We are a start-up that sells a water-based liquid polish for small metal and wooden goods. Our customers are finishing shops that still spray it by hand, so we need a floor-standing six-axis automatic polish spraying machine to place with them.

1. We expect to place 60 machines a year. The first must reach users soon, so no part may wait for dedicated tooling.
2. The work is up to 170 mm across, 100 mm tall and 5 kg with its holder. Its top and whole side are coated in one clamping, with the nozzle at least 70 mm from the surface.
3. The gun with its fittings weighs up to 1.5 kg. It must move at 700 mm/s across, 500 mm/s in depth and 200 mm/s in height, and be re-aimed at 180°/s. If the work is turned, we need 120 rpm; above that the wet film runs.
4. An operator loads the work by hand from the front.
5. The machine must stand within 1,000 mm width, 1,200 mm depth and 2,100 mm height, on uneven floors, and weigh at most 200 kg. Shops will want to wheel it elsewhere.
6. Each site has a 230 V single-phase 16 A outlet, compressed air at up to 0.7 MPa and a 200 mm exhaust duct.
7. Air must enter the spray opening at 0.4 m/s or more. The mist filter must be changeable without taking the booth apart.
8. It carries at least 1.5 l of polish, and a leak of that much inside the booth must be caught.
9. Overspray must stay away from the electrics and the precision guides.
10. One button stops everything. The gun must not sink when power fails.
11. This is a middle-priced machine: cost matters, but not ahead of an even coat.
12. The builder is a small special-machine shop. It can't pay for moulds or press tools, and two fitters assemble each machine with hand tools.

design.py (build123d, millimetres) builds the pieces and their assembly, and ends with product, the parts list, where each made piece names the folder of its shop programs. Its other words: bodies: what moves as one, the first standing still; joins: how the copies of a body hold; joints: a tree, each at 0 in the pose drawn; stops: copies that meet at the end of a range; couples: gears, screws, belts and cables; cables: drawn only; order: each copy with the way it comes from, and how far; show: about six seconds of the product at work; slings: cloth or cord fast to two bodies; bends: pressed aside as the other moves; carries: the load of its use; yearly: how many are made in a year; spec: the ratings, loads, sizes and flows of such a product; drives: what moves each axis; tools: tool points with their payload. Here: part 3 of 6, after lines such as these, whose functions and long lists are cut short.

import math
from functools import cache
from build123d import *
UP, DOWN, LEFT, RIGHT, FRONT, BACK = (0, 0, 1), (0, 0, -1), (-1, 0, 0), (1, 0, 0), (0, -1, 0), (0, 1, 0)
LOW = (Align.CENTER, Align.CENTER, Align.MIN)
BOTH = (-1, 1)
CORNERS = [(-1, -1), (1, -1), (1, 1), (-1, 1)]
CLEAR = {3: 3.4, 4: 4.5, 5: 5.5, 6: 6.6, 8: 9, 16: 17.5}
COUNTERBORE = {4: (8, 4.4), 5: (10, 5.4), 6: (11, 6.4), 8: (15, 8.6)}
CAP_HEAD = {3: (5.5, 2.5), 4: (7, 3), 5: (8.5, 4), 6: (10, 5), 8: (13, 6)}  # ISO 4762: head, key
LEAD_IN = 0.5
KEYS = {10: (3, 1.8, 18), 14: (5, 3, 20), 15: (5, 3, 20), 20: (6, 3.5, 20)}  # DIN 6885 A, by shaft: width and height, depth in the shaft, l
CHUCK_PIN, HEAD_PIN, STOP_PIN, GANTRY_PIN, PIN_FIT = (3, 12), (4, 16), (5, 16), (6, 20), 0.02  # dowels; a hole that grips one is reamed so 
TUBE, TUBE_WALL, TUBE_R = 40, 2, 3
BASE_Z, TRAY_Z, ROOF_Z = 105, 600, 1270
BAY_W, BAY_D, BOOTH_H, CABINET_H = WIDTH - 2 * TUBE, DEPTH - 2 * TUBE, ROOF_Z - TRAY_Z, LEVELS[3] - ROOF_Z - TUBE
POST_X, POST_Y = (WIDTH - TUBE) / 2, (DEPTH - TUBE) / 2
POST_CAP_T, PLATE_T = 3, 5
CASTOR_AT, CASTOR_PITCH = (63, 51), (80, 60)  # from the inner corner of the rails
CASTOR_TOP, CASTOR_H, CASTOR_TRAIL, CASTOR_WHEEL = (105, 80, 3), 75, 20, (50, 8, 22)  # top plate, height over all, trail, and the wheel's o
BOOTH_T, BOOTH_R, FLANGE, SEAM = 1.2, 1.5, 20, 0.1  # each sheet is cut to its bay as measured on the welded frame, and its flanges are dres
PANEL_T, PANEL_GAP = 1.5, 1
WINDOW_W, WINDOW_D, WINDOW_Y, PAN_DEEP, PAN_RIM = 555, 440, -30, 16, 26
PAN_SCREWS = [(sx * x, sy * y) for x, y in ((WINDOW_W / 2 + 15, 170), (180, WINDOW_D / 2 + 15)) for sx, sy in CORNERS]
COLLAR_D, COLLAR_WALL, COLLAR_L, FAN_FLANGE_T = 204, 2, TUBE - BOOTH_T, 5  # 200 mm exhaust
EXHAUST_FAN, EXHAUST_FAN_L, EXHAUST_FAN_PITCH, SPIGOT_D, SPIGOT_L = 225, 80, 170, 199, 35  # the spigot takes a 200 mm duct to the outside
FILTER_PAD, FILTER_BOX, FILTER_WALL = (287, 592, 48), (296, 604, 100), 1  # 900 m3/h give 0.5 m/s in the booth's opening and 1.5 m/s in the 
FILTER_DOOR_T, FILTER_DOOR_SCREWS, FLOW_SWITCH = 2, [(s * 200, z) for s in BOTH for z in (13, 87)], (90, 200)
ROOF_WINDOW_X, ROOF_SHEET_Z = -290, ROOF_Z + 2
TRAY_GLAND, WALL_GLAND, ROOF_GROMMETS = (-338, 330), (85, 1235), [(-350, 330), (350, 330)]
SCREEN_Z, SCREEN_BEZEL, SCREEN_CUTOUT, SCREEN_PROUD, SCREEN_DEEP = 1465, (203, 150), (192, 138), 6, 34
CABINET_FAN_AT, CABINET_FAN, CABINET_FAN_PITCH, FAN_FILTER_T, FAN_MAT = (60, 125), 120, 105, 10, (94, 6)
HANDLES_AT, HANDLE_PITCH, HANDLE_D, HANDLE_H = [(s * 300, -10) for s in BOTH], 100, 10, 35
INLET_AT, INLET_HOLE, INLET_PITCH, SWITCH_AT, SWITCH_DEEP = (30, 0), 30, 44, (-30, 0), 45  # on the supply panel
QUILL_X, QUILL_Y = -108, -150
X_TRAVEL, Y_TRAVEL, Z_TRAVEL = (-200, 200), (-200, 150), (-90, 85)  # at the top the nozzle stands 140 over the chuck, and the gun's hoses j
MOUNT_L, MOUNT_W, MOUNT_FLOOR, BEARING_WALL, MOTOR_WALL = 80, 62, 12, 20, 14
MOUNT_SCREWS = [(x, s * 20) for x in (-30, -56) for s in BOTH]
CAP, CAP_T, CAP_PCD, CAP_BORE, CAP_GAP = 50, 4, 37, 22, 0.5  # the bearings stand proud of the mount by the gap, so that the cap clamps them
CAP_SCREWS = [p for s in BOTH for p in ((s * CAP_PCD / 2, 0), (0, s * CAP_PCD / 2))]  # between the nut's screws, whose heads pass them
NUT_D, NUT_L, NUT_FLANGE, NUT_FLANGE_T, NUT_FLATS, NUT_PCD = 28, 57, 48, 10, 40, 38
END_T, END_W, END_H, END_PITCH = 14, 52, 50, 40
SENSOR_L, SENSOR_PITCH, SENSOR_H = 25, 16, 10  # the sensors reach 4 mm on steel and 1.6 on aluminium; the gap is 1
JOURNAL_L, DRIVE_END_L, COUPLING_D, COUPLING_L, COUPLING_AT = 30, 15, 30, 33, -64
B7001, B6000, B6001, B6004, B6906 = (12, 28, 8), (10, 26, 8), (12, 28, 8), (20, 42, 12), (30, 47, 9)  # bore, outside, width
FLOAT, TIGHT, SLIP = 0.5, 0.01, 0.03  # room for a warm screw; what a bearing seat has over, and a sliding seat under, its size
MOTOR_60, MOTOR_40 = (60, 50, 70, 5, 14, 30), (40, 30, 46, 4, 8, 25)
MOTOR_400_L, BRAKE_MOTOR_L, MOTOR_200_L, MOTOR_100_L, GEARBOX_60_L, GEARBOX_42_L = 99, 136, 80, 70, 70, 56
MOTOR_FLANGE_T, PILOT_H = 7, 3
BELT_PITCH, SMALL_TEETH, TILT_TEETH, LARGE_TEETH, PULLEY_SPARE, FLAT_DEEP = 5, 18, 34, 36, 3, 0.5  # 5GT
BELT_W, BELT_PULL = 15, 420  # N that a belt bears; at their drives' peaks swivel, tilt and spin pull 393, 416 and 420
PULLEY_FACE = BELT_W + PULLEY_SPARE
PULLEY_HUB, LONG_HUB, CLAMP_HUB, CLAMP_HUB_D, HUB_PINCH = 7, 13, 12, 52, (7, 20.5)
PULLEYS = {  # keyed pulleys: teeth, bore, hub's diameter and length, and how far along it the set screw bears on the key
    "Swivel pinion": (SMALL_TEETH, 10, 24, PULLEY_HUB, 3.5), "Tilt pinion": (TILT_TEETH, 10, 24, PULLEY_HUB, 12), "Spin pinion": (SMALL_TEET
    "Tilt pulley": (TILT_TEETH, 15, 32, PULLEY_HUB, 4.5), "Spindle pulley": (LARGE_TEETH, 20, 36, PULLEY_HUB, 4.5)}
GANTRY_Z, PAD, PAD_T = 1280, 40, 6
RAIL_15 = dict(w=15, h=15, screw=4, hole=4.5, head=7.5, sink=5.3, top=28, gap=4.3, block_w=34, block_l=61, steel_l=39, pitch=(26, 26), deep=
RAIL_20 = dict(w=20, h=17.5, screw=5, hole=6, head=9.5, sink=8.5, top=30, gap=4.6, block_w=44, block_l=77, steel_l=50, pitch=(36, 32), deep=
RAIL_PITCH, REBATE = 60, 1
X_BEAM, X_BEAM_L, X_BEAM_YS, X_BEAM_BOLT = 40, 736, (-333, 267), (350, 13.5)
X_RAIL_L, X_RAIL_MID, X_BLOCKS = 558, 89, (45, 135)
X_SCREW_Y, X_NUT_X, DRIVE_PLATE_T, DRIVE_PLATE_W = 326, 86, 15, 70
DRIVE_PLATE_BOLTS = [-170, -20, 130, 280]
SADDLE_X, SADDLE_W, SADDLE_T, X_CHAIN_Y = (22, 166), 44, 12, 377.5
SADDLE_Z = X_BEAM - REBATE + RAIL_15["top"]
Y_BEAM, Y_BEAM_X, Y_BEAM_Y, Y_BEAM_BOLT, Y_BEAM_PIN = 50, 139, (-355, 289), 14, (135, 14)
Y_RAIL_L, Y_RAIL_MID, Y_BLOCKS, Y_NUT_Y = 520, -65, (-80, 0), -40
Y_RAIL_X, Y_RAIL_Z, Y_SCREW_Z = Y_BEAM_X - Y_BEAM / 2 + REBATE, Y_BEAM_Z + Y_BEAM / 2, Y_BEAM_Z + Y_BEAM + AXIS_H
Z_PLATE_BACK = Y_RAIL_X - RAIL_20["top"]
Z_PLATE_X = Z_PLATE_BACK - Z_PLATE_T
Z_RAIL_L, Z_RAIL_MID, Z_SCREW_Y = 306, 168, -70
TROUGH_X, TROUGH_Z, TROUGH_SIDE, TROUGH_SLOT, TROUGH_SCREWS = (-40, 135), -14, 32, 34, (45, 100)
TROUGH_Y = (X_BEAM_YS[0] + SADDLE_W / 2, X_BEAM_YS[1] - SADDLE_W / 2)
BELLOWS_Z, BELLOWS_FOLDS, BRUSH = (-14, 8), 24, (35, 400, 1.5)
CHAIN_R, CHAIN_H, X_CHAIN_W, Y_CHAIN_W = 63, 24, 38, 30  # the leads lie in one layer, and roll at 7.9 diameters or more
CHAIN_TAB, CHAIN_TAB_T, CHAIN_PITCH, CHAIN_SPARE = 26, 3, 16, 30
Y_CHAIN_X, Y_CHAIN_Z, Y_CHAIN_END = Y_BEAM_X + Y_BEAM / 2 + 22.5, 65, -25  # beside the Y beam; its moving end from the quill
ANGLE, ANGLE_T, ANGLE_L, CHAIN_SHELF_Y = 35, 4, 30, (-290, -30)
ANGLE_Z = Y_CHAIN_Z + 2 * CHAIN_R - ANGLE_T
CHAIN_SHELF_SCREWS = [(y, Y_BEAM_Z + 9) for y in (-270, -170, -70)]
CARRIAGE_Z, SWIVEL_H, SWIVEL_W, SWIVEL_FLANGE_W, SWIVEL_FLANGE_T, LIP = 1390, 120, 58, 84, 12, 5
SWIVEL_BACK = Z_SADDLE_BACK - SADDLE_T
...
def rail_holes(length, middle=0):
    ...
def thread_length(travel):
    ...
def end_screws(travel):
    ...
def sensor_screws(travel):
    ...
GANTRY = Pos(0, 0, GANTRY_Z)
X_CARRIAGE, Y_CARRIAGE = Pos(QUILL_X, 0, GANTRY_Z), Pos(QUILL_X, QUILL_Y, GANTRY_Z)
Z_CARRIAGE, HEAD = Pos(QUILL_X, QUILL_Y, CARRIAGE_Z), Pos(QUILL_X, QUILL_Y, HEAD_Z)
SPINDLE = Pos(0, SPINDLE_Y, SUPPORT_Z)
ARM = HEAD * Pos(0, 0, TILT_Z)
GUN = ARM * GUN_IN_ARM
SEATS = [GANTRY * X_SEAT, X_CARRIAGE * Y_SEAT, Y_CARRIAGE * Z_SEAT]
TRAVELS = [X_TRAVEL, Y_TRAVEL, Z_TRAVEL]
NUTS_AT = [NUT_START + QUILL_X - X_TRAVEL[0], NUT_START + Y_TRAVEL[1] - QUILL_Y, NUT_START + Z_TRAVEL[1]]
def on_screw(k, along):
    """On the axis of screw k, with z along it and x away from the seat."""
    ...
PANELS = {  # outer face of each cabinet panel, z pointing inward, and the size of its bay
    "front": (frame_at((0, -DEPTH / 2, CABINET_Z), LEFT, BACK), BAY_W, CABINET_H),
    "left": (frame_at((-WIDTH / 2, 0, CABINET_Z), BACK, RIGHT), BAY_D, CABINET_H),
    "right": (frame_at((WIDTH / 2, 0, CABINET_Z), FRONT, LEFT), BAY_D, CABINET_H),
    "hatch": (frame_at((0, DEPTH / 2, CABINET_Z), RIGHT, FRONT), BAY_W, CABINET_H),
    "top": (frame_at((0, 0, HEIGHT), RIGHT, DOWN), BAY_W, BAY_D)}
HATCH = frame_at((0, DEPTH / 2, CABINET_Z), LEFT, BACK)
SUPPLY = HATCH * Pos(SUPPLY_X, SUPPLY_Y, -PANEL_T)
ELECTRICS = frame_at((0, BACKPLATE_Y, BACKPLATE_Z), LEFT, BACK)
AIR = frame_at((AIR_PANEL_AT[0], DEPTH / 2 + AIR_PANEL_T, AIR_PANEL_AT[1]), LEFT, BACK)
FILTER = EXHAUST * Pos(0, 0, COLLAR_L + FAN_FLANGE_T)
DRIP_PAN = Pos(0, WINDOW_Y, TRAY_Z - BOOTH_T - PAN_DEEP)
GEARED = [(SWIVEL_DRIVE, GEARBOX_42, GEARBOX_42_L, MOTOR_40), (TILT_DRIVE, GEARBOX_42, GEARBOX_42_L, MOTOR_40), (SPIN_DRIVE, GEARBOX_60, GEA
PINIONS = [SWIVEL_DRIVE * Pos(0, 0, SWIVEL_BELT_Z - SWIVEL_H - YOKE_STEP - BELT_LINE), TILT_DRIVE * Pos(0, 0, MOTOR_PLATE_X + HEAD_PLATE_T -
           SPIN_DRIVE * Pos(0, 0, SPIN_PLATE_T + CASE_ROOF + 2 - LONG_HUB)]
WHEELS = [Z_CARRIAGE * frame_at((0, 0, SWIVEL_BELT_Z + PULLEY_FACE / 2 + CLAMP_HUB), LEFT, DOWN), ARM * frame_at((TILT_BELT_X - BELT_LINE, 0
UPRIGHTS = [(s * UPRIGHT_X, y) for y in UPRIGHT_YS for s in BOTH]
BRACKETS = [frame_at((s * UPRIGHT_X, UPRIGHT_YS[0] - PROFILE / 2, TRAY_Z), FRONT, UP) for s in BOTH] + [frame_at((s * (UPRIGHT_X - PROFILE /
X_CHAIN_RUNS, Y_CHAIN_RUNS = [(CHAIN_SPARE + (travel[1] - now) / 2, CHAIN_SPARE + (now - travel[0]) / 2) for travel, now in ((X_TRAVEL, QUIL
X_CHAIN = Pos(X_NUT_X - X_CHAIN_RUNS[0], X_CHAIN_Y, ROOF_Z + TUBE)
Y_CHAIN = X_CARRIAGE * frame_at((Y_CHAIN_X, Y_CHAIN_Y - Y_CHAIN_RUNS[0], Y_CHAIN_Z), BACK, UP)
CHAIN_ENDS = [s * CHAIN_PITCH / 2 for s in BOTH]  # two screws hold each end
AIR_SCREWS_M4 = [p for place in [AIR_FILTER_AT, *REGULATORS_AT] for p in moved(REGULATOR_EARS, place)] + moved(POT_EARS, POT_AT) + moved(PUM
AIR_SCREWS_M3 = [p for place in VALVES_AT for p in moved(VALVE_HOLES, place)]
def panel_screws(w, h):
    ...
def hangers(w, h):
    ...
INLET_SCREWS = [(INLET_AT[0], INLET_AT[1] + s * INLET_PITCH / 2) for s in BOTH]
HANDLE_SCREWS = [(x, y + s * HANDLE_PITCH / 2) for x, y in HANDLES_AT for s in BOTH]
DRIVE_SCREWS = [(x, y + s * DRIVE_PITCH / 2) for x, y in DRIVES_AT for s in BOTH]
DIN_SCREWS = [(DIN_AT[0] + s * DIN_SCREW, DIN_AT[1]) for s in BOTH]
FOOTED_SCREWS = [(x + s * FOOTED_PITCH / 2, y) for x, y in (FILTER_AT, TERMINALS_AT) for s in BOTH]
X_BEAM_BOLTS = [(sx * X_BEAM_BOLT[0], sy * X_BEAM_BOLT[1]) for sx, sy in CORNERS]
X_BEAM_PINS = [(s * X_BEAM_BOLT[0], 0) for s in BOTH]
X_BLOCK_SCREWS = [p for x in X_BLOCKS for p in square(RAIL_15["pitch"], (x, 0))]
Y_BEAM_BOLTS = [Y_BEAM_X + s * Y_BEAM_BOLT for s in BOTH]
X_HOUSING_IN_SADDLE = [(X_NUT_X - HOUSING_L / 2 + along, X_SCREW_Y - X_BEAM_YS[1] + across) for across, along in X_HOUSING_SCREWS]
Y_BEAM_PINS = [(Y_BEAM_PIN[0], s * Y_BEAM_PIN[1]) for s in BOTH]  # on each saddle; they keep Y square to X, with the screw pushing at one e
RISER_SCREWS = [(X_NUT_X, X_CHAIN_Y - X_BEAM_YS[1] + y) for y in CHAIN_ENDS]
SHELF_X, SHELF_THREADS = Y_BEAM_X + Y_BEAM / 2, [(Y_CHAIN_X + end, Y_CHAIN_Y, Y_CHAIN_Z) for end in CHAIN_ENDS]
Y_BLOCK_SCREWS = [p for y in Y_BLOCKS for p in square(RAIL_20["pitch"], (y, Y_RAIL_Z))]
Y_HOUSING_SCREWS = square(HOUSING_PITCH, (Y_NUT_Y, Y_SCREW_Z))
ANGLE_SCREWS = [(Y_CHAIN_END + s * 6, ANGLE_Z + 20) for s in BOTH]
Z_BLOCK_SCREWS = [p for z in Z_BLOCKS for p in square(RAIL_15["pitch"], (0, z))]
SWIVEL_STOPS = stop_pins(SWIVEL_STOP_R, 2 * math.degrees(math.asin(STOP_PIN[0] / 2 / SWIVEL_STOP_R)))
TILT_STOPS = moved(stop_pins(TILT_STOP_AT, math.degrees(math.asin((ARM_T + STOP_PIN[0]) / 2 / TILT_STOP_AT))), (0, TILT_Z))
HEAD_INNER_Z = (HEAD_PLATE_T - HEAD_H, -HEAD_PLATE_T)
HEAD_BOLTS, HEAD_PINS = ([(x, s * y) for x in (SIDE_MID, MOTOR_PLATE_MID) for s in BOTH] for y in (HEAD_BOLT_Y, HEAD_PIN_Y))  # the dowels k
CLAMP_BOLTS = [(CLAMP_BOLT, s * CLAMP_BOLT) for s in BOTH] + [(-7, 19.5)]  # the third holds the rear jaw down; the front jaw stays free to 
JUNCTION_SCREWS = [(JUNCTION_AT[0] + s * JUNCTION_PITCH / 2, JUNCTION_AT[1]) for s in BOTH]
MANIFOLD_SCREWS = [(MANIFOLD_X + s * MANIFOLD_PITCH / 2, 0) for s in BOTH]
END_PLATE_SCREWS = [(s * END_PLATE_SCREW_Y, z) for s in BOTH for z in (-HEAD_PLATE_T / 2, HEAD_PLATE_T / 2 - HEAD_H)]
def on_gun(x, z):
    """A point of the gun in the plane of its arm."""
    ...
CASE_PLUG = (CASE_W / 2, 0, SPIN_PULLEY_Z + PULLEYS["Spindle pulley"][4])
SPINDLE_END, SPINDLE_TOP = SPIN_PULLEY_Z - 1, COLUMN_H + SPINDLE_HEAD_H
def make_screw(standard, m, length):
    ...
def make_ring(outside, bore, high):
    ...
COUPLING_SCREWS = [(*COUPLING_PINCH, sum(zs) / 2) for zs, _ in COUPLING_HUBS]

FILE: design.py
def make_limit_sensor():
    with BuildPart() as sensor:
        plate(SENSOR_L, 12, SENSOR_H, 1, [([(s * SENSOR_PITCH / 2, 0) for s in BOTH], CLEAR[3])])
        drill([(s * SENSOR_PITCH / 2, 0, SENSOR_H) for s in BOTH], DOWN, 6, 3.2)
    return sensor.part


MOTOR_PLUG = (11, 18, 22)


def motor_plug(size, length):
    """The middle of the motor's plug."""
    return Vector((size[0] + MOTOR_PLUG[0]) / 2, 0, MOTOR_PLUG[2] / 2 - 0.55 * length)


def make_motor(size, length):
    """Stator, encoder and case; the flange's face is z = 0 and the plug lies toward +x."""
    side, pilot, circle, m, shaft, _ = size
    with BuildPart() as motor:
        with BuildSketch(Plane.XY.offset(-length)):
            Rectangle(side, side)
            Rectangle(circle - CAP_HEAD[m][0] - 0.6, circle - CAP_HEAD[m][0] - 0.6, rotation=45, mode=Mode.INTERSECT)
        extrude(amount=length - MOTOR_FLANGE_T)
        chamfer(motor.edges().group_by(Axis.Z)[0], 2)
        with BuildSketch():
            RectangleRounded(side, side, 3)
            pierce(diagonal(circle), CLEAR[m])
        extrude(amount=-MOTOR_FLANGE_T)
        Cylinder(pilot / 2 - 0.02, PILOT_H, align=LOW)
        with Locations(motor_plug(size, length)):
            Box(*MOTOR_PLUG)
        drill([(0, 0, -10)], DOWN, 0.52 * side + 0.8, length - 34)
        drill([(0, 0, PILOT_H)], DOWN, shaft + 0.1, length - 6)
    return motor.part


def make_rotor(size, length, flat=False):
    side, _, _, _, shaft, out = size
    with BuildPart() as rotor:
        boss([(0, 0, out)], DOWN, shaft, out + length - 10)
        chamfer(rotor.edges().sort_by(Axis.Z)[-1], LEAD_IN)
        boss([(0, 0, -10.1)], DOWN, 0.52 * side, length - 34.2)
        if flat:
            shaft_flat(shaft, (out - 14, out))
    return rotor.part


def make_gearbox(size, length, motor):
    """Ring gear and case; the output face is z = 0."""
    side, pilot, circle, m, shaft, _ = size
    with BuildPart() as case:
        boss([(0, 0, 0)], DOWN, side - 1, length)
        for z, deep in ((0, 14), (20 - length, 20)):
            with BuildSketch(Plane.XY.offset(z)):
                RectangleRounded(side, side, 3)
            extrude(amount=-deep)
        Cylinder(pilot / 2 - 0.02, PILOT_H, align=LOW)
        drill(on_z(0, diagonal(circle)), DOWN, m, 11)
        drill(on_z(-length, diagonal(motor[2])), UP, motor[3], 11)
        drill([(0, 0, -length)], UP, motor[1], PILOT_H + 1)
        drill([(0, 0, -length)], UP, motor[4] + 1, 5)
        drill([(0, 0, 4.9 - length)], UP, motor[4] + 8.1, length - 25)
        drill([(0, 0, -12)], DOWN, 0.6 * side + 1, 12)
        drill([(0, 0, PILOT_H)], DOWN, shaft + 0.1, 20)
    return case.part


def make_gearbox_input(length, motor):
    """Sun wheel, with a D-shaped bore for the motor's shaft."""
    with BuildPart() as hub:
        boss([(0, 0, 5 - length)], UP, motor[4] + 8, length - 29.1)
        boss([(0, 0, -25)], UP, 7, 9)
        drill([(0, 0, -length)], UP, motor[4], motor[5] + 1)
        block((motor[4] / 2 - FLAT_DEEP, motor[4] / 2 + 1), span(0.6 * motor[4]), (motor[5] - 13 - length, motor[5] + 1 - length))
    return hub.part


def key_middle(size):
    """Along a gearbox's shaft."""
    return size[5] - 2 - KEYS[size[4]][2] / 2


def make_gearbox_output(size):
    """Planet carrier and shaft."""
    side, _, _, _, shaft, out = size
    with BuildPart() as carrier:
        boss([(0, 0, out)], DOWN, shaft, out + 13)
        chamfer(carrier.edges().sort_by(Axis.Z)[-1], LEAD_IN)
        boss([(0, 0, -12.1)], DOWN, 0.6 * side, 11.8)
        drill([(0, 0, -24)], UP, 8, 9)
        keyway(shaft, key_middle(size))
    return carrier.part


def pulley_r(teeth):
    return teeth * BELT_PITCH / (2 * math.pi) - 0.57


def toothed(teeth, z):
    r = pulley_r(teeth)
    with BuildSketch(Plane.XY.offset(z)) as rim:
        Circle(r)
        with PolarLocations(r - 0.5, teeth):
            Circle(1.5, mode=Mode.SUBTRACT)
    extrude(rim.sketch, amount=PULLEY_FACE)


def make_pulley(name):
    """Keyed. Only the motors' pulleys have flanges, so that a slack belt slides off the other one."""
    teeth, bore, hub_d, hub_l, screw = PULLEYS[name]
    with BuildPart() as pulley:
        toothed(teeth, hub_l)
        if name.endswith("pinion"):
            boss([(0, 0, hub_l), (0, 0, hub_l + PULLEY_FACE - 1)], UP, 2 * pulley_r(teeth) + 4.5, 1)
        Cylinder(hub_d / 2, hub_l, align=LOW)
        Hole(bore / 2)
        block((0, key_top(bore) + 0.2), span(KEYS[bore][0]), (0, hub_l + PULLEY_FACE), Mode.SUBTRACT)
        drill([(0, 0, screw)], RIGHT, 4, max(pulley_r(teeth), hub_d / 2))
    return pulley.part


QUILL_JAWS = (0, CLAMP_HUB - 0.8)
QUILL_PINCH, QUILL_STOP = (*HUB_PINCH, sum(QUILL_JAWS) / 2), (0, -SWIVEL_STOP_R, CLAMP_HUB + PULLEY_FACE + SWIVEL_STOP_OUT)


def make_quill_pulley():
    """Clamps the hardened quill, and carries the swivel's stop pin."""
    with BuildPart() as pulley:
        toothed(LARGE_TEETH, CLAMP_HUB)
        Cylinder(CLAMP_HUB_D / 2, CLAMP_HUB, align=LOW)
        Hole(QUILL_D / 2)
        clamp_hub(CLAMP_HUB_D, QUILL_JAWS, CLAMP_HUB - 0.4, HUB_PINCH, 5)
        drill([QUILL_STOP], DOWN, STOP_PIN[0] - PIN_FIT, STOP_PIN[1])
    return pulley.part


def make_belt(teeth, pinion, centres):
    big, small = pulley_r(teeth), pulley_r(pinion)
    lean = math.asin((big - small) / centres)

    def loop(grow):
        a, b = [(x + (r + grow) * math.sin(lean), (r + grow) * math.cos(lean)) for x, r in ((0, big), (centres, small))]
        with BuildSketch() as inside:
            with BuildLine():
                Line(a, b)
                ThreePointArc(b, (centres + small + grow, 0), (b[0], -b[1]))
                Line((b[0], -b[1]), (a[0], -a[1]))
                ThreePointArc((a[0], -a[1]), (-big - grow, 0), a)
            make_face()
        return inside.sketch

    runs = [k * BELT_PITCH for k in range(3, int(centres * math.cos(lean) / BELT_PITCH) - 1)]
    with BuildPart() as belt:
        with BuildSketch():
            add(loop(1.8))
            add(loop(0), mode=Mode.SUBTRACT)
            with Locations(*[(big * math.sin(lean) + run * math.cos(lean), s * (big * math.cos(lean) - run * math.sin(lean) - 0.45)) for run in runs for s in BOTH]):
                Circle(1.45)
        extrude(amount=BELT_W / 2, both=True)
    return belt.part


def make_bellows(length, lip):
    """From x = 0 to length; hangers slide on the X beams, and lip lies on the roof."""
    (z0, z1), step = BELLOWS_Z, (length - 4) / BELLOWS_FOLDS
    folds = [(1.5 + k * step, (z0, z1)[k % 2]) for k in range(BELLOWS_FOLDS + 1)]
    width = TROUGH_Y[1] - TROUGH_Y[0] - 6
    with BuildPart() as bellows:
        with BuildSketch(Plane.XZ):
            Polygon(*folds, *[(x, z + 1) for x, z in folds[::-1]], align=None)
        extrude(amount=width / 2, both=True)
        for xs in ((0, 2), (length - 3, length)):
            block(xs, span(width), (z0, z1))
        for x, _ in folds[5:-2:6]:
            for s in BOTH:
                block(span(1.5, x), span(20, s * (width / 2 - 10)), (z1, X_BEAM))
                block(span(1.5, x), span(32, s * (width / 2 - 4)), (X_BEAM, X_BEAM + 2))
        if lip:
            block((-15, 0), span(width), span(2, ROOF_SHEET_Z + BOOTH_T + 1 - GANTRY_Z))
    return bellows.part


def make_slot_brush():
    with BuildPart() as brush:
        block((0.2, BRUSH[0]), span(BRUSH[1], sum(Y_TRAVEL) / 2), span(BRUSH[2]))
        drill([(0, QUILL_Y, -BRUSH[2])], UP, QUILL_D + 0.2, 2 * BRUSH[2])
    return brush.part


def make_drag_chain(runs, width):
    """The loop's middle is x = 0, its fixed run lies on z = 0 and its moving run on z = 2 r."""
    r, mid, ends = CHAIN_R, CHAIN_R + CHAIN_H / 2, [run - CHAIN_TAB / 2 for run in runs]
    with BuildPart() as chain:
        for high, wide, mode in ((CHAIN_H, width, Mode.ADD), (CHAIN_H - 4, width - 4, Mode.SUBTRACT)):
            with BuildSketch(Plane.XZ):
                with Locations((0, mid)):
                    Circle(r + high / 2)
                    Circle(r - high / 2, mode=Mode.SUBTRACT)
                    Rectangle(3 * r, 4 * r, align=(Align.MIN, Align.CENTER), mode=Mode.SUBTRACT)
                for end, s in zip(ends, BOTH):
                    with Locations((0, mid + s * r)):
                        Rectangle(end, high, align=(Align.MIN, Align.CENTER))
            extrude(amount=wide / 2, both=True, mode=mode)
        for run, end, z in zip(runs, ends, (0, 2 * r)):
            with Locations(*[(x, 0, z + CHAIN_H / 2) for x in range(10, int(end) - 8, 20)]):  # between the links' cross bars
                Box(11, width - 4, CHAIN_H, mode=Mode.SUBTRACT)
            block((end - 2, end + CHAIN_TAB - 3), span(width), (z, z + CHAIN_TAB_T))
            drill([(run, y, z) for y in CHAIN_ENDS], UP, CLEAR[4], CHAIN_TAB_T)
    return chain.part


# ================================================================ gun and hoses
def make_spray_gun():
    """Automatic gun, nozzle down: needle knob, piston body, air cap with its two horns."""
    w, d, h = GUN_BODY
    with BuildPart() as gun:
        block(span(w), span(d), (-h, 0))
        chamfer(gun.edges().filter_by(Axis.Z), 8)
        turned([(0, GUN_TIP + 9), (2, GUN_TIP + 9), (4, GUN_TIP + 13), (10, GUN_TIP + 13), (12, GUN_TIP + 16), (12, -h - 8), (10, -h - 8), (10, -h), (14, -h), (14, 3), (17, 3), (17, 34), (15, 36), (0, 36)])
        for s in BOTH:
            block(span(4.5, s * 7), span(7), (GUN_TIP, GUN_TIP + 14))
        drill([(0, d / 2, z) for z in GUN_SCREWS], FRONT, 5, 12)
        drill([(GUN_PORTS[0][0], 0, GUN_PORTS[0][1])], RIGHT, 5, 7)
        drill([(0, 0, GUN_TIP)], UP, 1, 30)
        drill([(0, 0, z) for _, z in GUN_PORTS[1:]], LEFT, 2.5, w / 2)
        drill([(0, -6, GUN_PORTS[1][1])], BACK, 2.5, 12)  # atomising air, down to the cap on both sides of the nozzle
        drill([(0, s * 5, GUN_PORTS[1][1]) for s in BOTH], DOWN, 1.5, -GUN_TIP)
    return gun.part


def make_gun_inlet_block():
    w, _, h = GUN_BODY
    x = GUN_PORTS[1][0]
    with BuildPart() as inlet:
        block((x, -w / 2), span(22), (-h, -h + 15))
        block((x, -12), span(22), (-h - 21, -h))
        fillet(inlet.edges().filter_by(Axis.Y).group_by(Axis.X)[0], 3)
        drill(on_x(x, [(0, z) for _, z in GUN_PORTS[1:]]), RIGHT, 5, 7)
        drill(on_x(x, [(0, z) for _, z in GUN_PORTS[1:]]), RIGHT, 2.5, 20)
    return inlet.part


FITTING_PORT = (0, 0, 38)


def make_flow_fitting():
    """Push-in fitting for 6 mm tube with a needle at its side to set the flow; M5 toward -z."""
    length, needle = FITTING_PORT[2], 24
    with BuildPart() as fitting:
        turned([(0, -4), (2.5, -4), (2.5, 0), (4.5, 0), (4.5, 10), (8, 13), (8, length - 6), (6, length - 4), (6, length), (0, length)])
        for x, d, high in ((0, 13, 13), (13, 4, 6), (19, 9, 6)):
            boss([(x, 0, needle)], RIGHT, d, high)
        drill([FITTING_PORT], DOWN, 6, 10)
        drill([FITTING_PORT], DOWN, 2.5, length + 4)
    return fitting.part


def make_hose_manifold():
    """Three push-in unions on one foot, where the hoses from the rear wall meet the gun's."""
    with BuildPart() as manifold:
        plate(MANIFOLD_PITCH + 12, 44, 4, 4, [([(s * MANIFOLD_PITCH / 2, 0) for s in BOTH], CLEAR[3])])
        boss([(0, y, 4) for y in MANIFOLD_PORTS], UP, 13, MANIFOLD_H - 4)
        boss([(12, y, MANIFOLD_H) for y in MANIFOLD_PORTS], LEFT, 13.5, 24)
        drill([(12, y, MANIFOLD_H) for y in MANIFOLD_PORTS], LEFT, 6, 24)
    return manifold.part


def make_junction_box():
    with BuildPart() as box:
        plate(*JUNCTION_BOX, 3, [([(s * JUNCTION_PITCH / 2, 0) for s in BOTH], CLEAR[3])])
        drill([(s * JUNCTION_PITCH / 2, 0, JUNCTION_BOX[2]) for s in BOTH], DOWN, 6, 2)
        for y, z, d in JUNCTION_GLANDS:
            boss([(JUNCTION_BOX[0] / 2, y, z)], RIGHT, d + 6, JUNCTION_GLAND_L)
            drill([(JUNCTION_BOX[0] / 2, y, z)], RIGHT, d, JUNCTION_GLAND_L)
    return box.part


# ================================================================ air, exhaust and electrics
def eared_body(side, closed=False):
    """A block with a port at the left, and unless it is closed at the right, on a two-hole bracket."""
    block(span(side), span(side), (0, side))
    block(span(side), (0, 37), (0, 3))
    drill(on_z(0, REGULATOR_EARS), UP, CLEAR[4], 3)
    drill([(-side / 2, 0, side / 2)], RIGHT, 8, side - 8 * closed)
    boss([(0, 0, side)], UP, 36, 18)  # gauge


def make_air_filter():
    with BuildPart() as unit:
        eared_body(40)
        with BuildSketch(Plane.XY.offset(20)):
            Polygon((0, 0), (0, -135), (4, -135), (4, -121), (12, -118), (18, -110), (18, -70), (16, -70), (16, -62), (19, -62), (19, 0), align=None)
        revolve(axis=Axis((0, 0, 20), BACK))
    return unit.part


def make_regulator(last=False):  # the supply runs through to the next one; the outlet is on top
    with BuildPart() as unit:
        eared_body(40, last)
        boss([(0, -20, 20)], FRONT, 30, 36)
        drill([(0, 20, 20)], FRONT, 6, 20)
    return unit.part


def make_valve():
    with BuildPart() as valve:
        block(span(27), span(44), (0, 18))
        block(span(22), (22, 62), (0, 18))
        drill(on_z(0, VALVE_HOLES), UP, CLEAR[3], 18)
        drill([(7, -22, 9)], BACK, 6, 25)
        drill([(7, 0, 18)], DOWN, 6, 9)
    return valve.part


def make_pump():
    with BuildPart() as pump:
        plate(116, 120, 4, 8, [(PUMP_FEET, CLEAR[4])])
        block(span(44), span(70), (4, 85))
        for s in BOTH:
            boss([(s * 22, 0, 52)], (s, 0, 0), 90, 22)
            boss([(-44, s * 48, 52)], RIGHT, 20, 88)
            drill([(0, s * 58, 52)], (0, -s, 0), 6, 12)
        drill([(0, 0, 85)], DOWN, 6, 12)
    return pump.part


def make_polish_pot():
    r, z = POT_D / 2, POT_D / 2 + 2
    with BuildPart() as pot:
        block(span(POT_D + 32), span(50, POT_EARS[0][1]), (0, 3))
        drill(on_z(0, POT_EARS), UP, CLEAR[4], 3)
        with BuildSketch(Plane.XY.offset(z)):
            Polygon((3, -POT_OUTLET), (6, -POT_OUTLET), (6, -16), (r, 0), (r, POT_H), (r - 8, POT_H), (r - 8, POT_H + 10), (1, POT_H + 10),
                    (1, POT_H + 8), (r - 10, POT_H + 8), (r - 10, POT_H - 1), (r - 1, POT_H - 1), (r - 1, 1), (3, -15), align=None)
        revolve(axis=Axis((0, 0, z), BACK))
    return pot.part


def impeller(d, high):
    boss([(0, 0, 0)], UP, 0.42 * d, high)
    with PolarLocations(0, 2):
        Box(d + 2, 4, 2, align=LOW)
    for k in range(7):
        with Locations(Rot(0, 0, k * 360 / 7) * Pos(0.32 * d, 0, 0.55 * high) * Rot(35, 0, 0)):
            Box(0.28 * d, 0.2 * d, 1.5)


def make_exhaust_fan():
    bore = COLLAR_D - 2 * COLLAR_WALL - 6
    with BuildPart() as fan:
        plate(EXHAUST_FAN, EXHAUST_FAN, 6, 12, [(square(EXHAUST_FAN_PITCH), CLEAR[5])])
        Cylinder(COLLAR_D / 2 - COLLAR_WALL, EXHAUST_FAN_L, align=LOW)
        Hole(bore / 2)
        impeller(bore, EXHAUST_FAN_L - 10)
        with BuildSketch(Plane.XY.offset(EXHAUST_FAN_L)):  # finger guard
            for r in range(int(bore / 2) + 3, 10, -9):
                Circle(r)
                Circle(r - 2, mode=Mode.SUBTRACT)
            with PolarLocations(0, 2, angular_range=180):
                Rectangle(bore + 4, 3)
        extrude(amount=2)
        with Locations((0, 0, EXHAUST_FAN_L + 2)):
            add(make_ring(SPIGOT_D, SPIGOT_D - 2, SPIGOT_L))
    return fan.part


DOOR_SCREWS = on_x(-FILTER_BOX[0] / 2, FILTER_DOOR_SCREWS)

def make_filter_box():
    """The cassette slides into its frame from one side; a pressure switch on the back proves the air flow."""
    (w, h, deep), t, ports = FILTER_BOX, FILTER_WALL, square(EXHAUST_FAN_PITCH)
    with BuildPart() as box:
        block(span(w), span(h), (0, deep))
        for zs in ((t, (deep - FILTER_PAD[2]) / 2 - 2), ((deep + FILTER_PAD[2]) / 2 + 2, deep - t)):
            block(span(w - 2 * t), span(h - 2 * t), zs, Mode.SUBTRACT)
        block(span(w - 40), span(h - 40), (t, deep - t), Mode.SUBTRACT)
        block((-w / 2, FILTER_PAD[0] - w / 2), span(FILTER_PAD[1] + 0.4), span(FILTER_PAD[2] + 0.4, deep / 2), Mode.SUBTRACT)
        drill([(0, 0, 0)], UP, COLLAR_D - 2 * COLLAR_WALL - 6, deep)
        for points, way, m in ((on_z(0, ports), UP, 5), (on_z(deep, ports), DOWN, 5), (DOOR_SCREWS, RIGHT, 4)):  # rivet nuts
            boss(points, way, m + 3, 10)
            drill(points, way, m, 10)
        boss([(*FLOW_SWITCH, deep)], UP, 58, 36)
    return box.part


def make_filter_door():
    w, h, deep = FILTER_BOX
    with BuildPart() as door:
        block((-w / 2 - FILTER_DOOR_T, -w / 2), span(h), (0, deep))
        drill(DOOR_SCREWS, LEFT, CLEAR[4], FILTER_DOOR_T)
    return door.part


def make_mist_filter():
    with BuildPart() as pad:
        Box(*FILTER_PAD, align=(Align.MIN, Align.CENTER, Align.CENTER))
    return pad.part


def make_cabinet_fan():
    with BuildPart() as fan:
        plate(CABINET_FAN, CABINET_FAN, 25, 6, [(square(CABINET_FAN_PITCH), 4), ([(0, 0)], CABINET_FAN - 5)])
        impeller(CABINET_FAN - 5, 24)
    return fan.part


def make_fan_filter():
    with BuildPart() as frame:
        plate(CABINET_FAN, CABINET_FAN, FAN_FILTER_T, 6, [(square(CABINET_FAN_PITCH), CLEAR[4])])
        block(span(FAN_MAT[0]), span(FAN_MAT[0]), (0, FAN_MAT[1]), Mode.SUBTRACT)
        with GridLocations(1, 11, 1, 8):
            Box(FAN_MAT[0] - 6, 8, FAN_FILTER_T, align=LOW, mode=Mode.SUBTRACT)
    return frame.part


def make_fan_mat():
    with BuildPart() as mat:
        Box(FAN_MAT[0], FAN_MAT[0], FAN_MAT[1], align=LOW)
    return mat.part


def make_handle():
    half, high = HANDLE_PITCH / 2, HANDLE_H - HANDLE_D / 2
    with BuildPart() as handle:
        with BuildLine(Plane.YZ):
            FilletPolyline((-half, 0), (-half, high), (half, high), (half, 0), radius=1.2 * HANDLE_D)
        with BuildSketch():
            with Locations((0, -half)):
                Circle(HANDLE_D / 2)
        sweep()
        drill([(0, s * half, 0) for s in BOTH], UP, 4, 10)
    return handle.part


def make_main_switch():
    with BuildPart() as knob:
        plate(44, 44, 4, 4)
        boss([(0, 0, 0)], DOWN, 22, 14)
        boss([(0, 0, 4)], UP, 40, 12)
        block(span(9), span(38), (16, 30))
        drill([(-5, 10, 23)], RIGHT, 7, 10)  # for a padlock
    return knob.part


def make_switch_block():
    with BuildPart() as contacts:
        plate(42, 42, SWITCH_DEEP, 2)
        drill([(0, 0, 0)], UP, 22, 13.5)
    return contacts.part


def make_mains_inlet():
    with BuildPart() as inlet:
        plate(INLET_PITCH + 12, 36, 8, 6, [([(s * INLET_PITCH / 2, 0) for s in BOTH], 4)])
        boss([(0, 0, 22)], DOWN, INLET_HOLE - 1, 38)
        drill([(0, 0, -16)], UP, INLET_HOLE - 6, 12)
    return inlet.part


SCREEN_GLASS = (188, 100)


def make_screen():
    with BuildPart() as screen:
        plate(*SCREEN_BEZEL, SCREEN_PROUD, 3)
        chamfer(screen.edges().group_by(Axis.Z)[-1], 1.5)
        block(span(SCREEN_CUTOUT[0] - 1), span(SCREEN_CUTOUT[1] - 1), (-SCREEN_DEEP, 0))
        block(span(SCREEN_GLASS[0]), span(SCREEN_GLASS[1]), (SCREEN_PROUD - 2, SCREEN_PROUD), Mode.SUBTRACT)
    return screen.part


def make_screen_glass():
    with BuildPart() as glass:
        Box(*SCREEN_GLASS, 2, align=LOW)
        block(span(155), span(87), (1.7, 2), Mode.SUBTRACT)
    return glass.part


def make_screen_clamp():
    with BuildPart() as clamp:
        plate(SCREEN_CUTOUT[0] + 12, SCREEN_CUTOUT[1] + 12, 8, 3)
        block(span(SCREEN_CUTOUT[0] - 1), span(SCREEN_CUTOUT[1] - 1), (0, 8), Mode.SUBTRACT)
    return clamp.part


def make_button(barrel=22, bezel=29.5, high=11, raised=5):
    r = bezel / 2
    with BuildPart() as button:
        turned([(0, -14), (barrel / 2, -14), (barrel / 2, 0), (r, 0), (r, high - 2), (r - 2, high), (r - 3.5, high), (r - 3.5, high + raised - 1), (r - 4.5, high + raised), (0, high + raised)])
    return button.part


def make_stop_button():
    """A mushroom head that latches when it is struck."""
    with BuildPart() as button:
        turned([(0, -14), (11, -14), (11, 0), (14.75, 0), (14.75, 9), (11, 11), (11, 14), (20, 14), (20, 22), (17, 27), (0, 27)])
    return button.part


def make_key_switch():
    with BuildPart() as switch:
        add(make_button(raised=2))
        with BuildSketch(Plane.YZ):
            with Locations((0, 24)):
                RectangleRounded(22, 26, 7)
            pierce([(0, 31)], 4)
        extrude(amount=2, both=True)
    return switch.part


def make_contact_block():
    with BuildPart() as contacts:
        Cylinder(14.5, 14, align=LOW)
        block(span(30), span(40), (14, 42))
        drill([(0, 0, 0)], UP, 22, 13.5)
    return contacts.part


def make_legend_plate():
    with BuildPart() as legend:
        with BuildSketch():
            SlotOverall(22, 9)
        extrude(amount=1.5)
    return legend.part


DRIVE_PLUGS = {"motor": (96, -1), "bus": (40, -1), "mains": (70, 1)}  # depth, and below or above


def make_servo_drive():
    w, h, deep = DRIVE
    with BuildPart() as drive:
        plate(w, DRIVE_PITCH + 12, 3, 3, [([(0, s * DRIVE_PITCH / 2) for s in BOTH], CLEAR[4])])
        block(span(w), span(h), (3, deep - 8))
        for x in (-17, -13, -9):  # cooling fins
            block(span(2, x), span(h), (3, 60), Mode.SUBTRACT)
        for y, high in ((-45, 44), (5, 30), (48, 24)):  # inputs and outputs, safe torque off, display
            block(span(14), span(high, y), (deep - 8, deep))
        for z, s in DRIVE_PLUGS.values():
            block(span(28), span(8, s * (h / 2 + 4)), span(18, z))
    return drive.part


def make_din_rail():  # EN 60715 top hat 35 x 7.5
    half = [(12.5, 1), (12.5, 7.5), (17.5, 7.5), (17.5, 6.5), (13.5, 6.5), (13.5, 0)]
    with BuildPart() as rail:
        with BuildSketch(Plane.YZ):
            Polygon(*half, *[(-y, z) for y, z in half[::-1]], align=None)
        extrude(amount=DIN_L / 2, both=True)
        drill([(s * DIN_SCREW, 0, 0) for s in BOTH], UP, CLEAR[4], 1)
    return rail.part


def make_din_unit(name):
    _, w, h, deep = DIN_UNITS[name]
    with BuildPart() as unit:
        block(span(w), span(h), (3, 0.72 * deep))
        block(span(w), span(0.55 * h), (0.72 * deep, deep))
        block(span(w), span(35), (6.5, 7.5), Mode.SUBTRACT)
        block(span(w), span(33.8), (3, 6.5), Mode.SUBTRACT)  # the catches that snap behind the rail
        for s in BOTH:
            block(span(w), span(1.5, s * 19.5), (3, 24), Mode.SUBTRACT)
            block(span(w), span(1.5, s * 16.75), (8.5, 24), Mode.SUBTRACT)
        count = int(w // 12)
        drill([((k - (count - 1) / 2) * 10, s * 0.39 * h, 0.72 * deep) for k in range(count) for s in BOTH], DOWN, 5, 5)  # terminal screws
    return unit.part


def footed(high, wide):
    plate(FOOTED_PITCH + 12, wide, 3, 3, [([(s * FOOTED_PITCH / 2, 0) for s in BOTH], CLEAR[4])])
    block(span(FOOTED_PITCH - 14), span(wide), (3, high))


def make_mains_filter():
    with BuildPart() as unit:
        footed(36, 50)
    return unit.part


def make_terminal_strip():
    with BuildPart() as strip:
        footed(20, 26)
        drill([((k - 3.5) * 9, s * 7, 20) for k in range(8) for s in BOTH], DOWN, 5, 6)  # the screws lie deep, out of a finger's reach
    return strip.part


# ================================================================ places of the copies
def screws(place, points, way):
    """Screws whose heads bear at these points and which go in along way."""
    return [place * at(p, Vector(way) * -1) for p in points]


def each(places, points, way):
    return [s for place in places for s in screws(place, points, way)]


def set_screw(place, tip, z):
    """5 long, along the x of place, with its tip so far from the axis."""
    return screws(place, [(tip + 5, 0, z)], LEFT)


def on_key(place, pulley):
    _, bore, *_, z = PULLEYS[pulley]
    return set_screw(place, key_top(bore), z)


WORLD = Location()
POSTS = [(sx * POST_X, sy * POST_Y) for sx, sy in CORNERS]
CASTORS = [Pos(sx * (BAY_W / 2 - CASTOR_AT[0]), sy * (BAY_D / 2 - CASTOR_AT[1]), BASE_Z - PLATE_T - CASTOR_TOP[2]) for sx, sy in CORNERS]
CASTOR_PLATES = [frame_at((sx * BAY_W / 2, sy * BAY_D / 2, BASE_Z - PLATE_T * (sx == sy)), (-sx, 0, 0), (0, 0, sx * sy)) for sx, sy in CORNERS]
TABS = [face * Pos(sx * w / 2, sy * h / 2, PANEL_T) * Rot(0, 0, 90 * k) for face, w, h in PANELS.values() for k, (sx, sy) in enumerate(CORNERS)]
PADS = [Pos(s * (BAY_W - PAD) / 2, y, GANTRY_Z - PAD_T) * Rot(0, 0, 90 + 90 * s) for y in X_BEAM_YS for s in BOTH]
SHELF_TABS = [Pos(s * (BAY_W - SHELF_TAB[0]) / 2, SHELF_SCREW[1], BACKPLATE_Z + z) * Rot(0, 0, 90 + 90 * s) for z in (-BACKPLATE[1] / 2 - SHELF_TAB_T, BACKPLATE[1] / 2 + SHIM_T) for s in BOTH]
SHIMS = [Pos(s * SHELF_SCREW[0], SHELF_SCREW[1], BACKPLATE_Z + BACKPLATE[1] / 2) for s in BOTH]
HUNG = ["left", "right", "hatch"]
HANGER_PINS = [face * at((x, y, PANEL_T), DOWN) for face, w, h in map(PANELS.get, HUNG) for x, y in hangers(w, h)]
X_BEAMS = [GANTRY * Pos(0, y, 0) for y in X_BEAM_YS]
SADDLES = [X_CARRIAGE * Pos(0, y, SADDLE_Z) for y in X_BEAM_YS]
X_RAILS = [beam * Pos(X_RAIL_MID, 0, X_BEAM - REBATE) for beam in X_BEAMS]
Y_RAIL = X_CARRIAGE * frame_at((Y_RAIL_X, Y_RAIL_MID, Y_RAIL_Z), BACK, LEFT)
Z_RAIL = Y_CARRIAGE * frame_at((Z_PLATE_X, 0, Z_RAIL_MID), UP, LEFT)
EARTH_STUDS = [Pos(EARTH_X, POST_Y, ROOF_Z + TUBE), HATCH * frame_at((*HATCH_EARTH, -PANEL_T), BACK, DOWN), ELECTRICS * frame_at((*BACKPLATE_EARTH, 0), BACK, UP),
               HEAD * frame_at((*HEAD_EARTH, HOOD_Z + HOOD[1] / 2), FRONT, UP), SPINDLE * frame_at((*SPINDLE_EARTH, BASE_T), LEFT, UP)]
EARTH_LUGS = [EARTH_STUDS[k] * Pos(0, 0, LOCK_WASHER[2] + under * LUG_T) * Rot(0, 0, turn) for k, under, turn in ((0, 0, 180), (1, 0, 0), (2, 0, 0), (3, 0, 0), (4, 0, 0), (3, 1, 150))]  # two on the head
ANGLE_AT = Y_CARRIAGE * Pos(Z_PLATE_BACK, Y_CHAIN_END, ANGLE_Z)
CHAIN_STUDS = [X_CHAIN * Pos(X_CHAIN_RUNS[0], y, 0) for y in CHAIN_ENDS]
TILT_AXIS = ARM * frame_at((0, 0, 0), BACK, RIGHT)
QUILL_BEARINGS = [Z_CARRIAGE * Pos(0, 0, z) for z in (LIP, SWIVEL_H - B6906[2])]
TILT_BEARINGS = [TILT_AXIS * Pos(0, 0, x) for x in (HEAD_X[0] + SIDE_PLATE_T - B6001[2], MOTOR_PLATE_X)]
SPINDLE_BEARINGS = [SPINDLE * Pos(0, 0, z) for z in (COLUMN_LIP, COLUMN_H - B6004[2])]
FIXED_BEARINGS = [on_screw(k, -n * B7001[2]) for k in range(3) for n in (2, 1)]
FLOATING_BEARINGS = [on_screw(k, thread_length(TRAVELS[k]) + FLOAT) for k in range(3)]
MOTORS = [on_screw(k, -MOUNT_L) for k in range(3)] + [face * Pos(0, 0, -length) for face, _, length, _ in GEARED]
STATORS = [place * Rot(0, 0, turn) for place, turn in zip(MOTORS, (0, 90, 90, 180, 0, 0))]  # turned so that each plug faces its lead
MOTOR_SIZES = [(MOTOR_60, MOTOR_400_L)] * 2 + [(MOTOR_60, BRAKE_MOTOR_L)] + [(MOTOR_40, MOTOR_100_L)] * 2 + [(MOTOR_60, MOTOR_200_L)]
HOOD_AT = HEAD * frame_at((HOOD_X, 0, HOOD_Z), BACK, RIGHT)
MANIFOLD = HEAD * Pos(MANIFOLD_X, 0, HOOD_Z + HOOD[1] / 2)
JUNCTION = HEAD * frame_at((HEAD_X[0], *JUNCTION_AT), BACK, LEFT)
SPIN_HOOD_AT = SPINDLE * Pos(0, SPIN_HOOD_Y, SPIN_PLATE_T + SPIN_FOOT_T)
HOOD_GROMMETS = [HEAD * at((HOOD_OUTLET_X, 0, HOOD_Z + HOOD_T - HOOD[1] / 2), DOWN), SPIN_HOOD_AT * at((0, SPIN_HOOD[1] / 2 - SPIN_HOOD_T, SPIN_GROMMET_Z), BACK)]
GLANDS = [Pos(*TRAY_GLAND, TRAY_Z), frame_at((WALL_GLAND[0], BAY_D / 2, WALL_GLAND[1]), RIGHT, FRONT), HEAD * frame_at(CONDUIT_AT, LEFT, BACK)]
GANTRY_DOWELS = [X_BEAMS[1] * Pos(x, y, -PAD_T) for x, y in X_BEAM_PINS] + [saddle * Pos(x, y, SADDLE_T - GANTRY_PIN[1] / 2) for saddle in SADDLES for x, y in Y_BEAM_PINS]
HEAD_DOWELS = [HEAD * Pos(x, y, z - HEAD_PIN[1] / 2) for z in HEAD_INNER_Z for x, y in HEAD_PINS]
STOP_PINS = [*[Z_CARRIAGE * at(p, DOWN) for p in on_z(SWIVEL_H + YOKE_T + SWIVEL_STOP_OUT, SWIVEL_STOPS)], WHEELS[0] * at(QUILL_STOP, DOWN),
             *[HEAD * at(p, RIGHT) for p in on_x(HEAD_X[0] - STOP_PIN[1] / 2, TILT_STOPS)]]
FITTINGS = [GUN * frame_at((x, 0, z), way, LEFT) for (x, z), way in zip(GUN_PORTS, (UP, UP, FRONT))]
CHUCK = SPINDLE * Pos(0, 0, SPINDLE_TOP - CHUCK_SPIGOT)
WALL_Z = TRAY_Z + BOOTH_H / 2
HAMMER_NUTS = [*[frame_at((s * BAY_W / 2, y, WALL_Z), UP, (s, 0, 0)) for y in UPRIGHT_YS for s in BOTH],  # walls
               *[frame_at((s * (UPRIGHT_X - PROFILE / 2), UPRIGHT_YS[0], BAR_Z), UP, (-s, 0, 0)) for s in BOTH],  # side bars
               *[bracket * frame_at((0, 0, BRACKET_HOLE), UP, RIGHT) for bracket in BRACKETS],
               *[bracket * Pos(BRACKET_HOLE, 0, 0) for bracket in BRACKETS[2:]],
               *[SPINDLE * Pos(x, y, 0) for x, y in BASE_BOLTS]]
CLINCH_NUTS = [DRIP_PAN * at(p, DOWN) for p in on_z(PAN_DEEP - BOOTH_T, PAN_SCREWS)]
SUNK = {m: size[1] for m, size in COUNTERBORE.items()}
CAP_SCREW, BUTTON_SCREW, BOLT, WASHER_BOLT, SET_SCREW = "ISO4762", "ISO7380", "ISO4017", "ISO10644", "ISO4026"

# All screws of the moving links, and all set screws, go in with medium thread locker
FIXINGS = {  # each set of screws: standard, thread, length, places
    "castors": (BOLT, 8, 40, each(CASTORS, on_z(0, square(CASTOR_PITCH)), UP)),
    "drip pan": (BUTTON_SCREW, 4, 8, screws(DRIP_PAN, on_z(PAN_DEEP + BOOTH_T, PAN_SCREWS), DOWN)),
    **{name + " panel": (BUTTON_SCREW, 5, 8, screws(face, on_z(0, panel_screws(w, h)), UP)) for name, (face, w, h) in PANELS.items()},
    "filter box": (BOLT, 5, 12, screws(FILTER, on_z(-FAN_FLANGE_T, square(EXHAUST_FAN_PITCH)), UP)),
    "filter door": (BUTTON_SCREW, 4, 8, screws(FILTER, on_x(-FILTER_BOX[0] / 2 - FILTER_DOOR_T, FILTER_DOOR_SCREWS), RIGHT)),
    "exhaust fan": (CAP_SCREW, 5, 12, screws(FILTER, on_z(FILTER_BOX[2] + 6, square(EXHAUST_FAN_PITCH)), DOWN)),
    "air units": (BUTTON_SCREW, 4, 8, screws(AIR, on_z(3, AIR_SCREWS_M4[:-4]) + on_z(4, AIR_SCREWS_M4[-4:]), DOWN)),
    "valves": (CAP_SCREW, 3, 25, screws(AIR, on_z(18, AIR_SCREWS_M3), DOWN)),
    "cabinet fan": (CAP_SCREW, 4, 20, screws(HATCH, on_z(FAN_FILTER_T, square(CABINET_FAN_PITCH, CABINET_FAN_AT)), DOWN)),
    "handles": (BUTTON_SCREW, 4, 8, screws(HATCH, on_z(-PANEL_T, HANDLE_SCREWS), UP)),
    "inlet": (BUTTON_SCREW, 4, 8, screws(SUPPLY, on_z(0, INLET_SCREWS), DOWN)),
    "electrics": (BUTTON_SCREW, 4, 8, screws(ELECTRICS, on_z(3, DRIVE_SCREWS + FOOTED_SCREWS) + on_z(1, DIN_SCREWS), DOWN)),
    "board": (BUTTON_SCREW, 3, 6, screws(ELECTRICS, on_z(STANDOFF_L - BACKPLATE_T + BOARD_T, square(BOARD_PITCH, BOARD_AT)), DOWN)),
    "backplate": (BUTTON_SCREW, 5, 12, [at((s * SHELF_SCREW[0], SHELF_SCREW[1], BACKPLATE_Z + t * (BACKPLATE[1] / 2 - BACKPLATE_T)), (0, 0, -t)) for t in BOTH for s in BOTH]),
    **{side + " rail": (CAP_SCREW, 4, 20, screws(rail, [(x, 0, RAIL_15["h"] - RAIL_15["sink"]) for x in rail_holes(X_RAIL_L)], DOWN)) for side, rail in zip(("front", "rear"), X_RAILS)},
    "x beams": (CAP_SCREW, 6, 35, each(X_BEAMS, on_z(X_BEAM - 11, X_BEAM_BOLTS), DOWN)),
    "drive plate": (CAP_SCREW, 6, 45, screws(X_BEAMS[1], [(x, SUNK[6] - X_BEAM / 2, DRIVE_PLATE_T / 2) for x in DRIVE_PLATE_BOLTS], BACK)),
    **{f"{axis} {name}": fixing for k, axis in enumerate("xyz") for name, fixing in {
        "mount": (CAP_SCREW, 5, 20, screws(SEATS[k], on_z(MOUNT_FLOOR, MOUNT_SCREWS), DOWN)),
        "sensors": (CAP_SCREW, 3, 12, screws(SEATS[k], on_z(SENSOR_H - 3.2, sensor_screws(TRAVELS[k])), DOWN)),
        "cap": (CAP_SCREW, 4, 12, screws(on_screw(k, CAP_T), on_z(0, CAP_SCREWS), DOWN)),
        "end block": (CAP_SCREW, 5, 50, screws(SEATS[k], on_z(END_H - 8, end_screws(TRAVELS[k])), DOWN)),
        "nut": (CAP_SCREW, 5, 20, screws(on_screw(k, NUTS_AT[k]), on_z(0, diagonal(NUT_PCD)), UP)),
        "motor": (CAP_SCREW, 5, 16, screws(MOTORS[k], on_z(-MOTOR_FLANGE_T, diagonal(MOTOR_60[2])), UP)),
        "coupling": (CAP_SCREW, 4, 12, screws(on_screw(k, COUPLING_AT), COUPLING_SCREWS, LEFT))}.items()},
    "saddles": (CAP_SCREW, 4, 12, each(SADDLES, on_z(SADDLE_T - SUNK[4], X_BLOCK_SCREWS), DOWN)),
    "x housing": (CAP_SCREW, 5, 14, screws(SADDLES[1], on_z(SADDLE_T - SUNK[5], X_HOUSING_IN_SADDLE), DOWN)),
    "y beam": (CAP_SCREW, 6, 50, each(SADDLES, [(x, 0, SADDLE_T + Y_BEAM - 10) for x in Y_BEAM_BOLTS], DOWN)),
    "y rail": (CAP_SCREW, 5, 20, screws(Y_RAIL, [(x, 0, RAIL_20["h"] - RAIL_20["sink"]) for x in rail_holes(Y_RAIL_L)], DOWN)),
    "trough": (BUTTON_SCREW, 4, 8, [s for y, t in zip(TROUGH_Y, BOTH) for s in screws(X_CARRIAGE, [(x, y - t * BOOTH_T, SADDLE_Z + SADDLE_T / 2) for x in TROUGH_SCREWS], (0, t, 0))]),
    "chain riser": (BUTTON_SCREW, 4, 20, screws(SADDLES[1], on_z(0, RISER_SCREWS), UP)),
    "chain shelf": (BUTTON_SCREW, 4, 12, screws(X_CARRIAGE, on_x(SHELF_X + ANGLE_T, CHAIN_SHELF_SCREWS), LEFT)),
    "x chain": (BUTTON_SCREW, 4, 12, screws(X_CHAIN, [(X_CHAIN_RUNS[1], y, 2 * CHAIN_R + CHAIN_TAB_T) for y in CHAIN_ENDS], DOWN)),
    "y chain foot": (BUTTON_SCREW, 4, 8, screws(Y_CHAIN, [(Y_CHAIN_RUNS[0], y, CHAIN_TAB_T) for y in CHAIN_ENDS], DOWN)),
    "y chain": (BUTTON_SCREW, 4, 8, screws(Y_CHAIN, [(Y_CHAIN_RUNS[1], y, 2 * CHAIN_R + CHAIN_TAB_T) for y in CHAIN_ENDS], DOWN)),
    "chain bracket": (BUTTON_SCREW, 4, 12, screws(Y_CARRIAGE, on_x(Z_PLATE_BACK + ANGLE_T, ANGLE_SCREWS), LEFT)),
    "y blocks": (CAP_SCREW, 5, 12, screws(Y_CARRIAGE, on_x(Z_PLATE_X + SUNK[5], Y_BLOCK_SCREWS), RIGHT)),
    "y housing": (CAP_SCREW, 5, 16, screws(Y_CARRIAGE, on_x(Z_PLATE_X + SUNK[5], Y_HOUSING_SCREWS), RIGHT)),
    "z rail": (CAP_SCREW, 4, 20, screws(Z_RAIL, [(x, 0, RAIL_15["h"] - RAIL_15["sink"]) for x in rail_holes(Z_RAIL_L)], DOWN)),
    "z blocks": (CAP_SCREW, 4, 12, screws(Z_CARRIAGE, on_x(SWIVEL_BACK + SUNK[4], Z_BLOCK_SCREWS), RIGHT)),
    "swivel housing": (CAP_SCREW, 5, 20, screws(Z_CARRIAGE, on_x(SWIVEL_BACK - SWIVEL_FLANGE_T, SWIVEL_BOLTS), RIGHT)),
    "yoke": (CAP_SCREW, 5, 20, screws(Z_CARRIAGE, on_z(SWIVEL_H + YOKE_T - SUNK[5], square(YOKE_PITCH)), DOWN)),
    **{f"{axis} {name}": fixing for k, (axis, kind, grip, length) in enumerate((  # a spanner reaches the hexagon heads beside the belt
        ("swivel", WASHER_BOLT, YOKE_T - YOKE_STEP, 16), ("tilt", WASHER_BOLT, HEAD_PLATE_T, 16), ("spin", BUTTON_SCREW, SPIN_PLATE_T - SPIN_PLATE_SINK, 12)))
       for face, box, _, motor in [GEARED[k]] for name, fixing in {
        "gearbox": (kind, box[3], length, screws(face, on_z(grip, diagonal(box[2])), DOWN)),
        "motor": (CAP_SCREW, motor[3], 16, screws(MOTORS[3 + k], on_z(-MOTOR_FLANGE_T, diagonal(motor[2])), UP)),
        "pinion": (SET_SCREW, 4, 5, on_key(PINIONS[k], f"{axis.title()} pinion"))}.items()},
    "swivel wheel": (CAP_SCREW, 5, 20, screws(WHEELS[0], [QUILL_PINCH], LEFT)),
    "tilt wheel": (SET_SCREW, 4, 5, on_key(WHEELS[1], "Tilt pulley")),
    "spin wheel": (SET_SCREW, 4, 5, on_key(WHEELS[2], "Spindle pulley")),
    "head top": (CAP_SCREW, 4, 12, screws(HEAD, on_z(-SUNK[4], HEAD_BOLTS), DOWN)),
    "head bottom": (CAP_SCREW, 4, 12, screws(HEAD, on_z(SUNK[4] - HEAD_H, HEAD_BOLTS), UP)),
    "clamp": (CAP_SCREW, 4, 40, screws(HEAD, on_z(CLAMP_H, CLAMP_BOLTS), DOWN)),
    "pinch": (CAP_SCREW, 5, 30, screws(HEAD, [(CLAMP_PINCH, SUNK[5] - CLAMP_W / 2, CLAMP_H / 2)], BACK)),
    "head covers": (BUTTON_SCREW, 3, 6, [p for s in BOTH for p in screws(HEAD, on_y(s * (HEAD_D / 2 + PANEL_T), COVER_SCREWS), (0, -s, 0))]),
    "head edge": (BUTTON_SCREW, 3, 6, screws(HEAD, [(x, -HEAD_D / 2 - PANEL_T, HEAD_PLATE_T / 2 - HEAD_H) for x in EDGE_SCREWS], BACK)),
    "tilt hood": (BUTTON_SCREW, 3, 8, screws(HEAD, on_x(HOOD_X, END_PLATE_SCREWS), LEFT)),

    "manifold": (BUTTON_SCREW, 3, 8, screws(HEAD, on_z(HOOD_Z + HOOD[1] / 2 + 4, MANIFOLD_SCREWS), DOWN)),
    "junction box": (CAP_SCREW, 3, 30, screws(HEAD, on_x(HEAD_X[0] - JUNCTION_BOX[2] + 2, JUNCTION_SCREWS), RIGHT)),
    "arm": (SET_SCREW, 4, 5, [s for x in ARM_SET_XS for s in set_screw(TILT_AXIS, B6001[0] / 2 - FLAT_DEEP, x)]),
    "gun": (CAP_SCREW, 5, 25, screws(ARM, on_y(ARM_T / 2 - SUNK[5], [on_gun(0, z) for z in GUN_SCREWS]), FRONT)),
    "uprights": (CAP_SCREW, 8, 20, screws(WORLD, on_z(TRAY_Z - BOOTH_T, UPRIGHTS), UP)),
    "walls": (BUTTON_SCREW, 6, 8, each(HAMMER_NUTS[:4], [(0, 0, BOOTH_T)], DOWN)),
    "crossbars": (CAP_SCREW, 8, 30, [at((s * (CROSSBAR_L / 2 + SIDE_BAR - SUNK[8]), y, BAR_Z), (s, 0, 0)) for y in CROSSBAR_YS for s in BOTH]),
    "side bars": (CAP_SCREW, 6, 20, each(HAMMER_NUTS[4:6], [(0, 0, SIDE_BAR - SUNK[6])], DOWN)),
    "brackets": (BUTTON_SCREW, 6, 12, each(HAMMER_NUTS[6:12], [(0, 0, BRACKET_T)], DOWN) + each(BRACKETS[:2], [(BRACKET_HOLE, 0, BRACKET_T)], DOWN)),
    "spindle base": (CAP_SCREW, 6, 14, each(HAMMER_NUTS[12:], [(0, 0, BASE_T)], DOWN)),
    "belt case": (CAP_SCREW, 4, 16, screws(SPINDLE, on_z(BASE_T, BASE_SCREWS), DOWN)),
    "case cover": (BUTTON_SCREW, 4, 8, screws(SPINDLE, on_z(-CASE_H - CASE_COVER_T, CASE_SCREWS), UP)),
    "case plug": (SET_SCREW, 6, 8, screws(SPINDLE, [CASE_PLUG], LEFT)),
    "column": (BUTTON_SCREW, 4, 16, screws(SPINDLE, on_z(-CASE_ROOF, square(COLUMN_PITCH)), UP)),
    "column cap": (CAP_SCREW, 4, 12, screws(SPINDLE, on_z(COLUMN_H + COLUMN_CAP_T - SUNK[4], square(COLUMN_PITCH)), DOWN)),
    "chuck": (CAP_SCREW, 6, 12, screws(CHUCK, [(0, 0, CHUCK_H - 6)], DOWN)),
    "spin hood": (CAP_SCREW, 4, 20, screws(SPINDLE, on_z(SPIN_PLATE_T + SPIN_FOOT_T, PLATE_SCREWS), DOWN))}
SCREW_KINDS = {CAP_SCREW: "Cap screw", BUTTON_SCREW: "Button screw", BOLT: "Hex bolt", WASHER_BOLT: "Hex bolt", SET_SCREW: "Set screw"}


def all_screws(standard, m, length):
    return [place * make_screw(standard, m, length) for fixing in FIXINGS.values() if fixing[:3] == (standard, m, length) for place in fixing[3]]
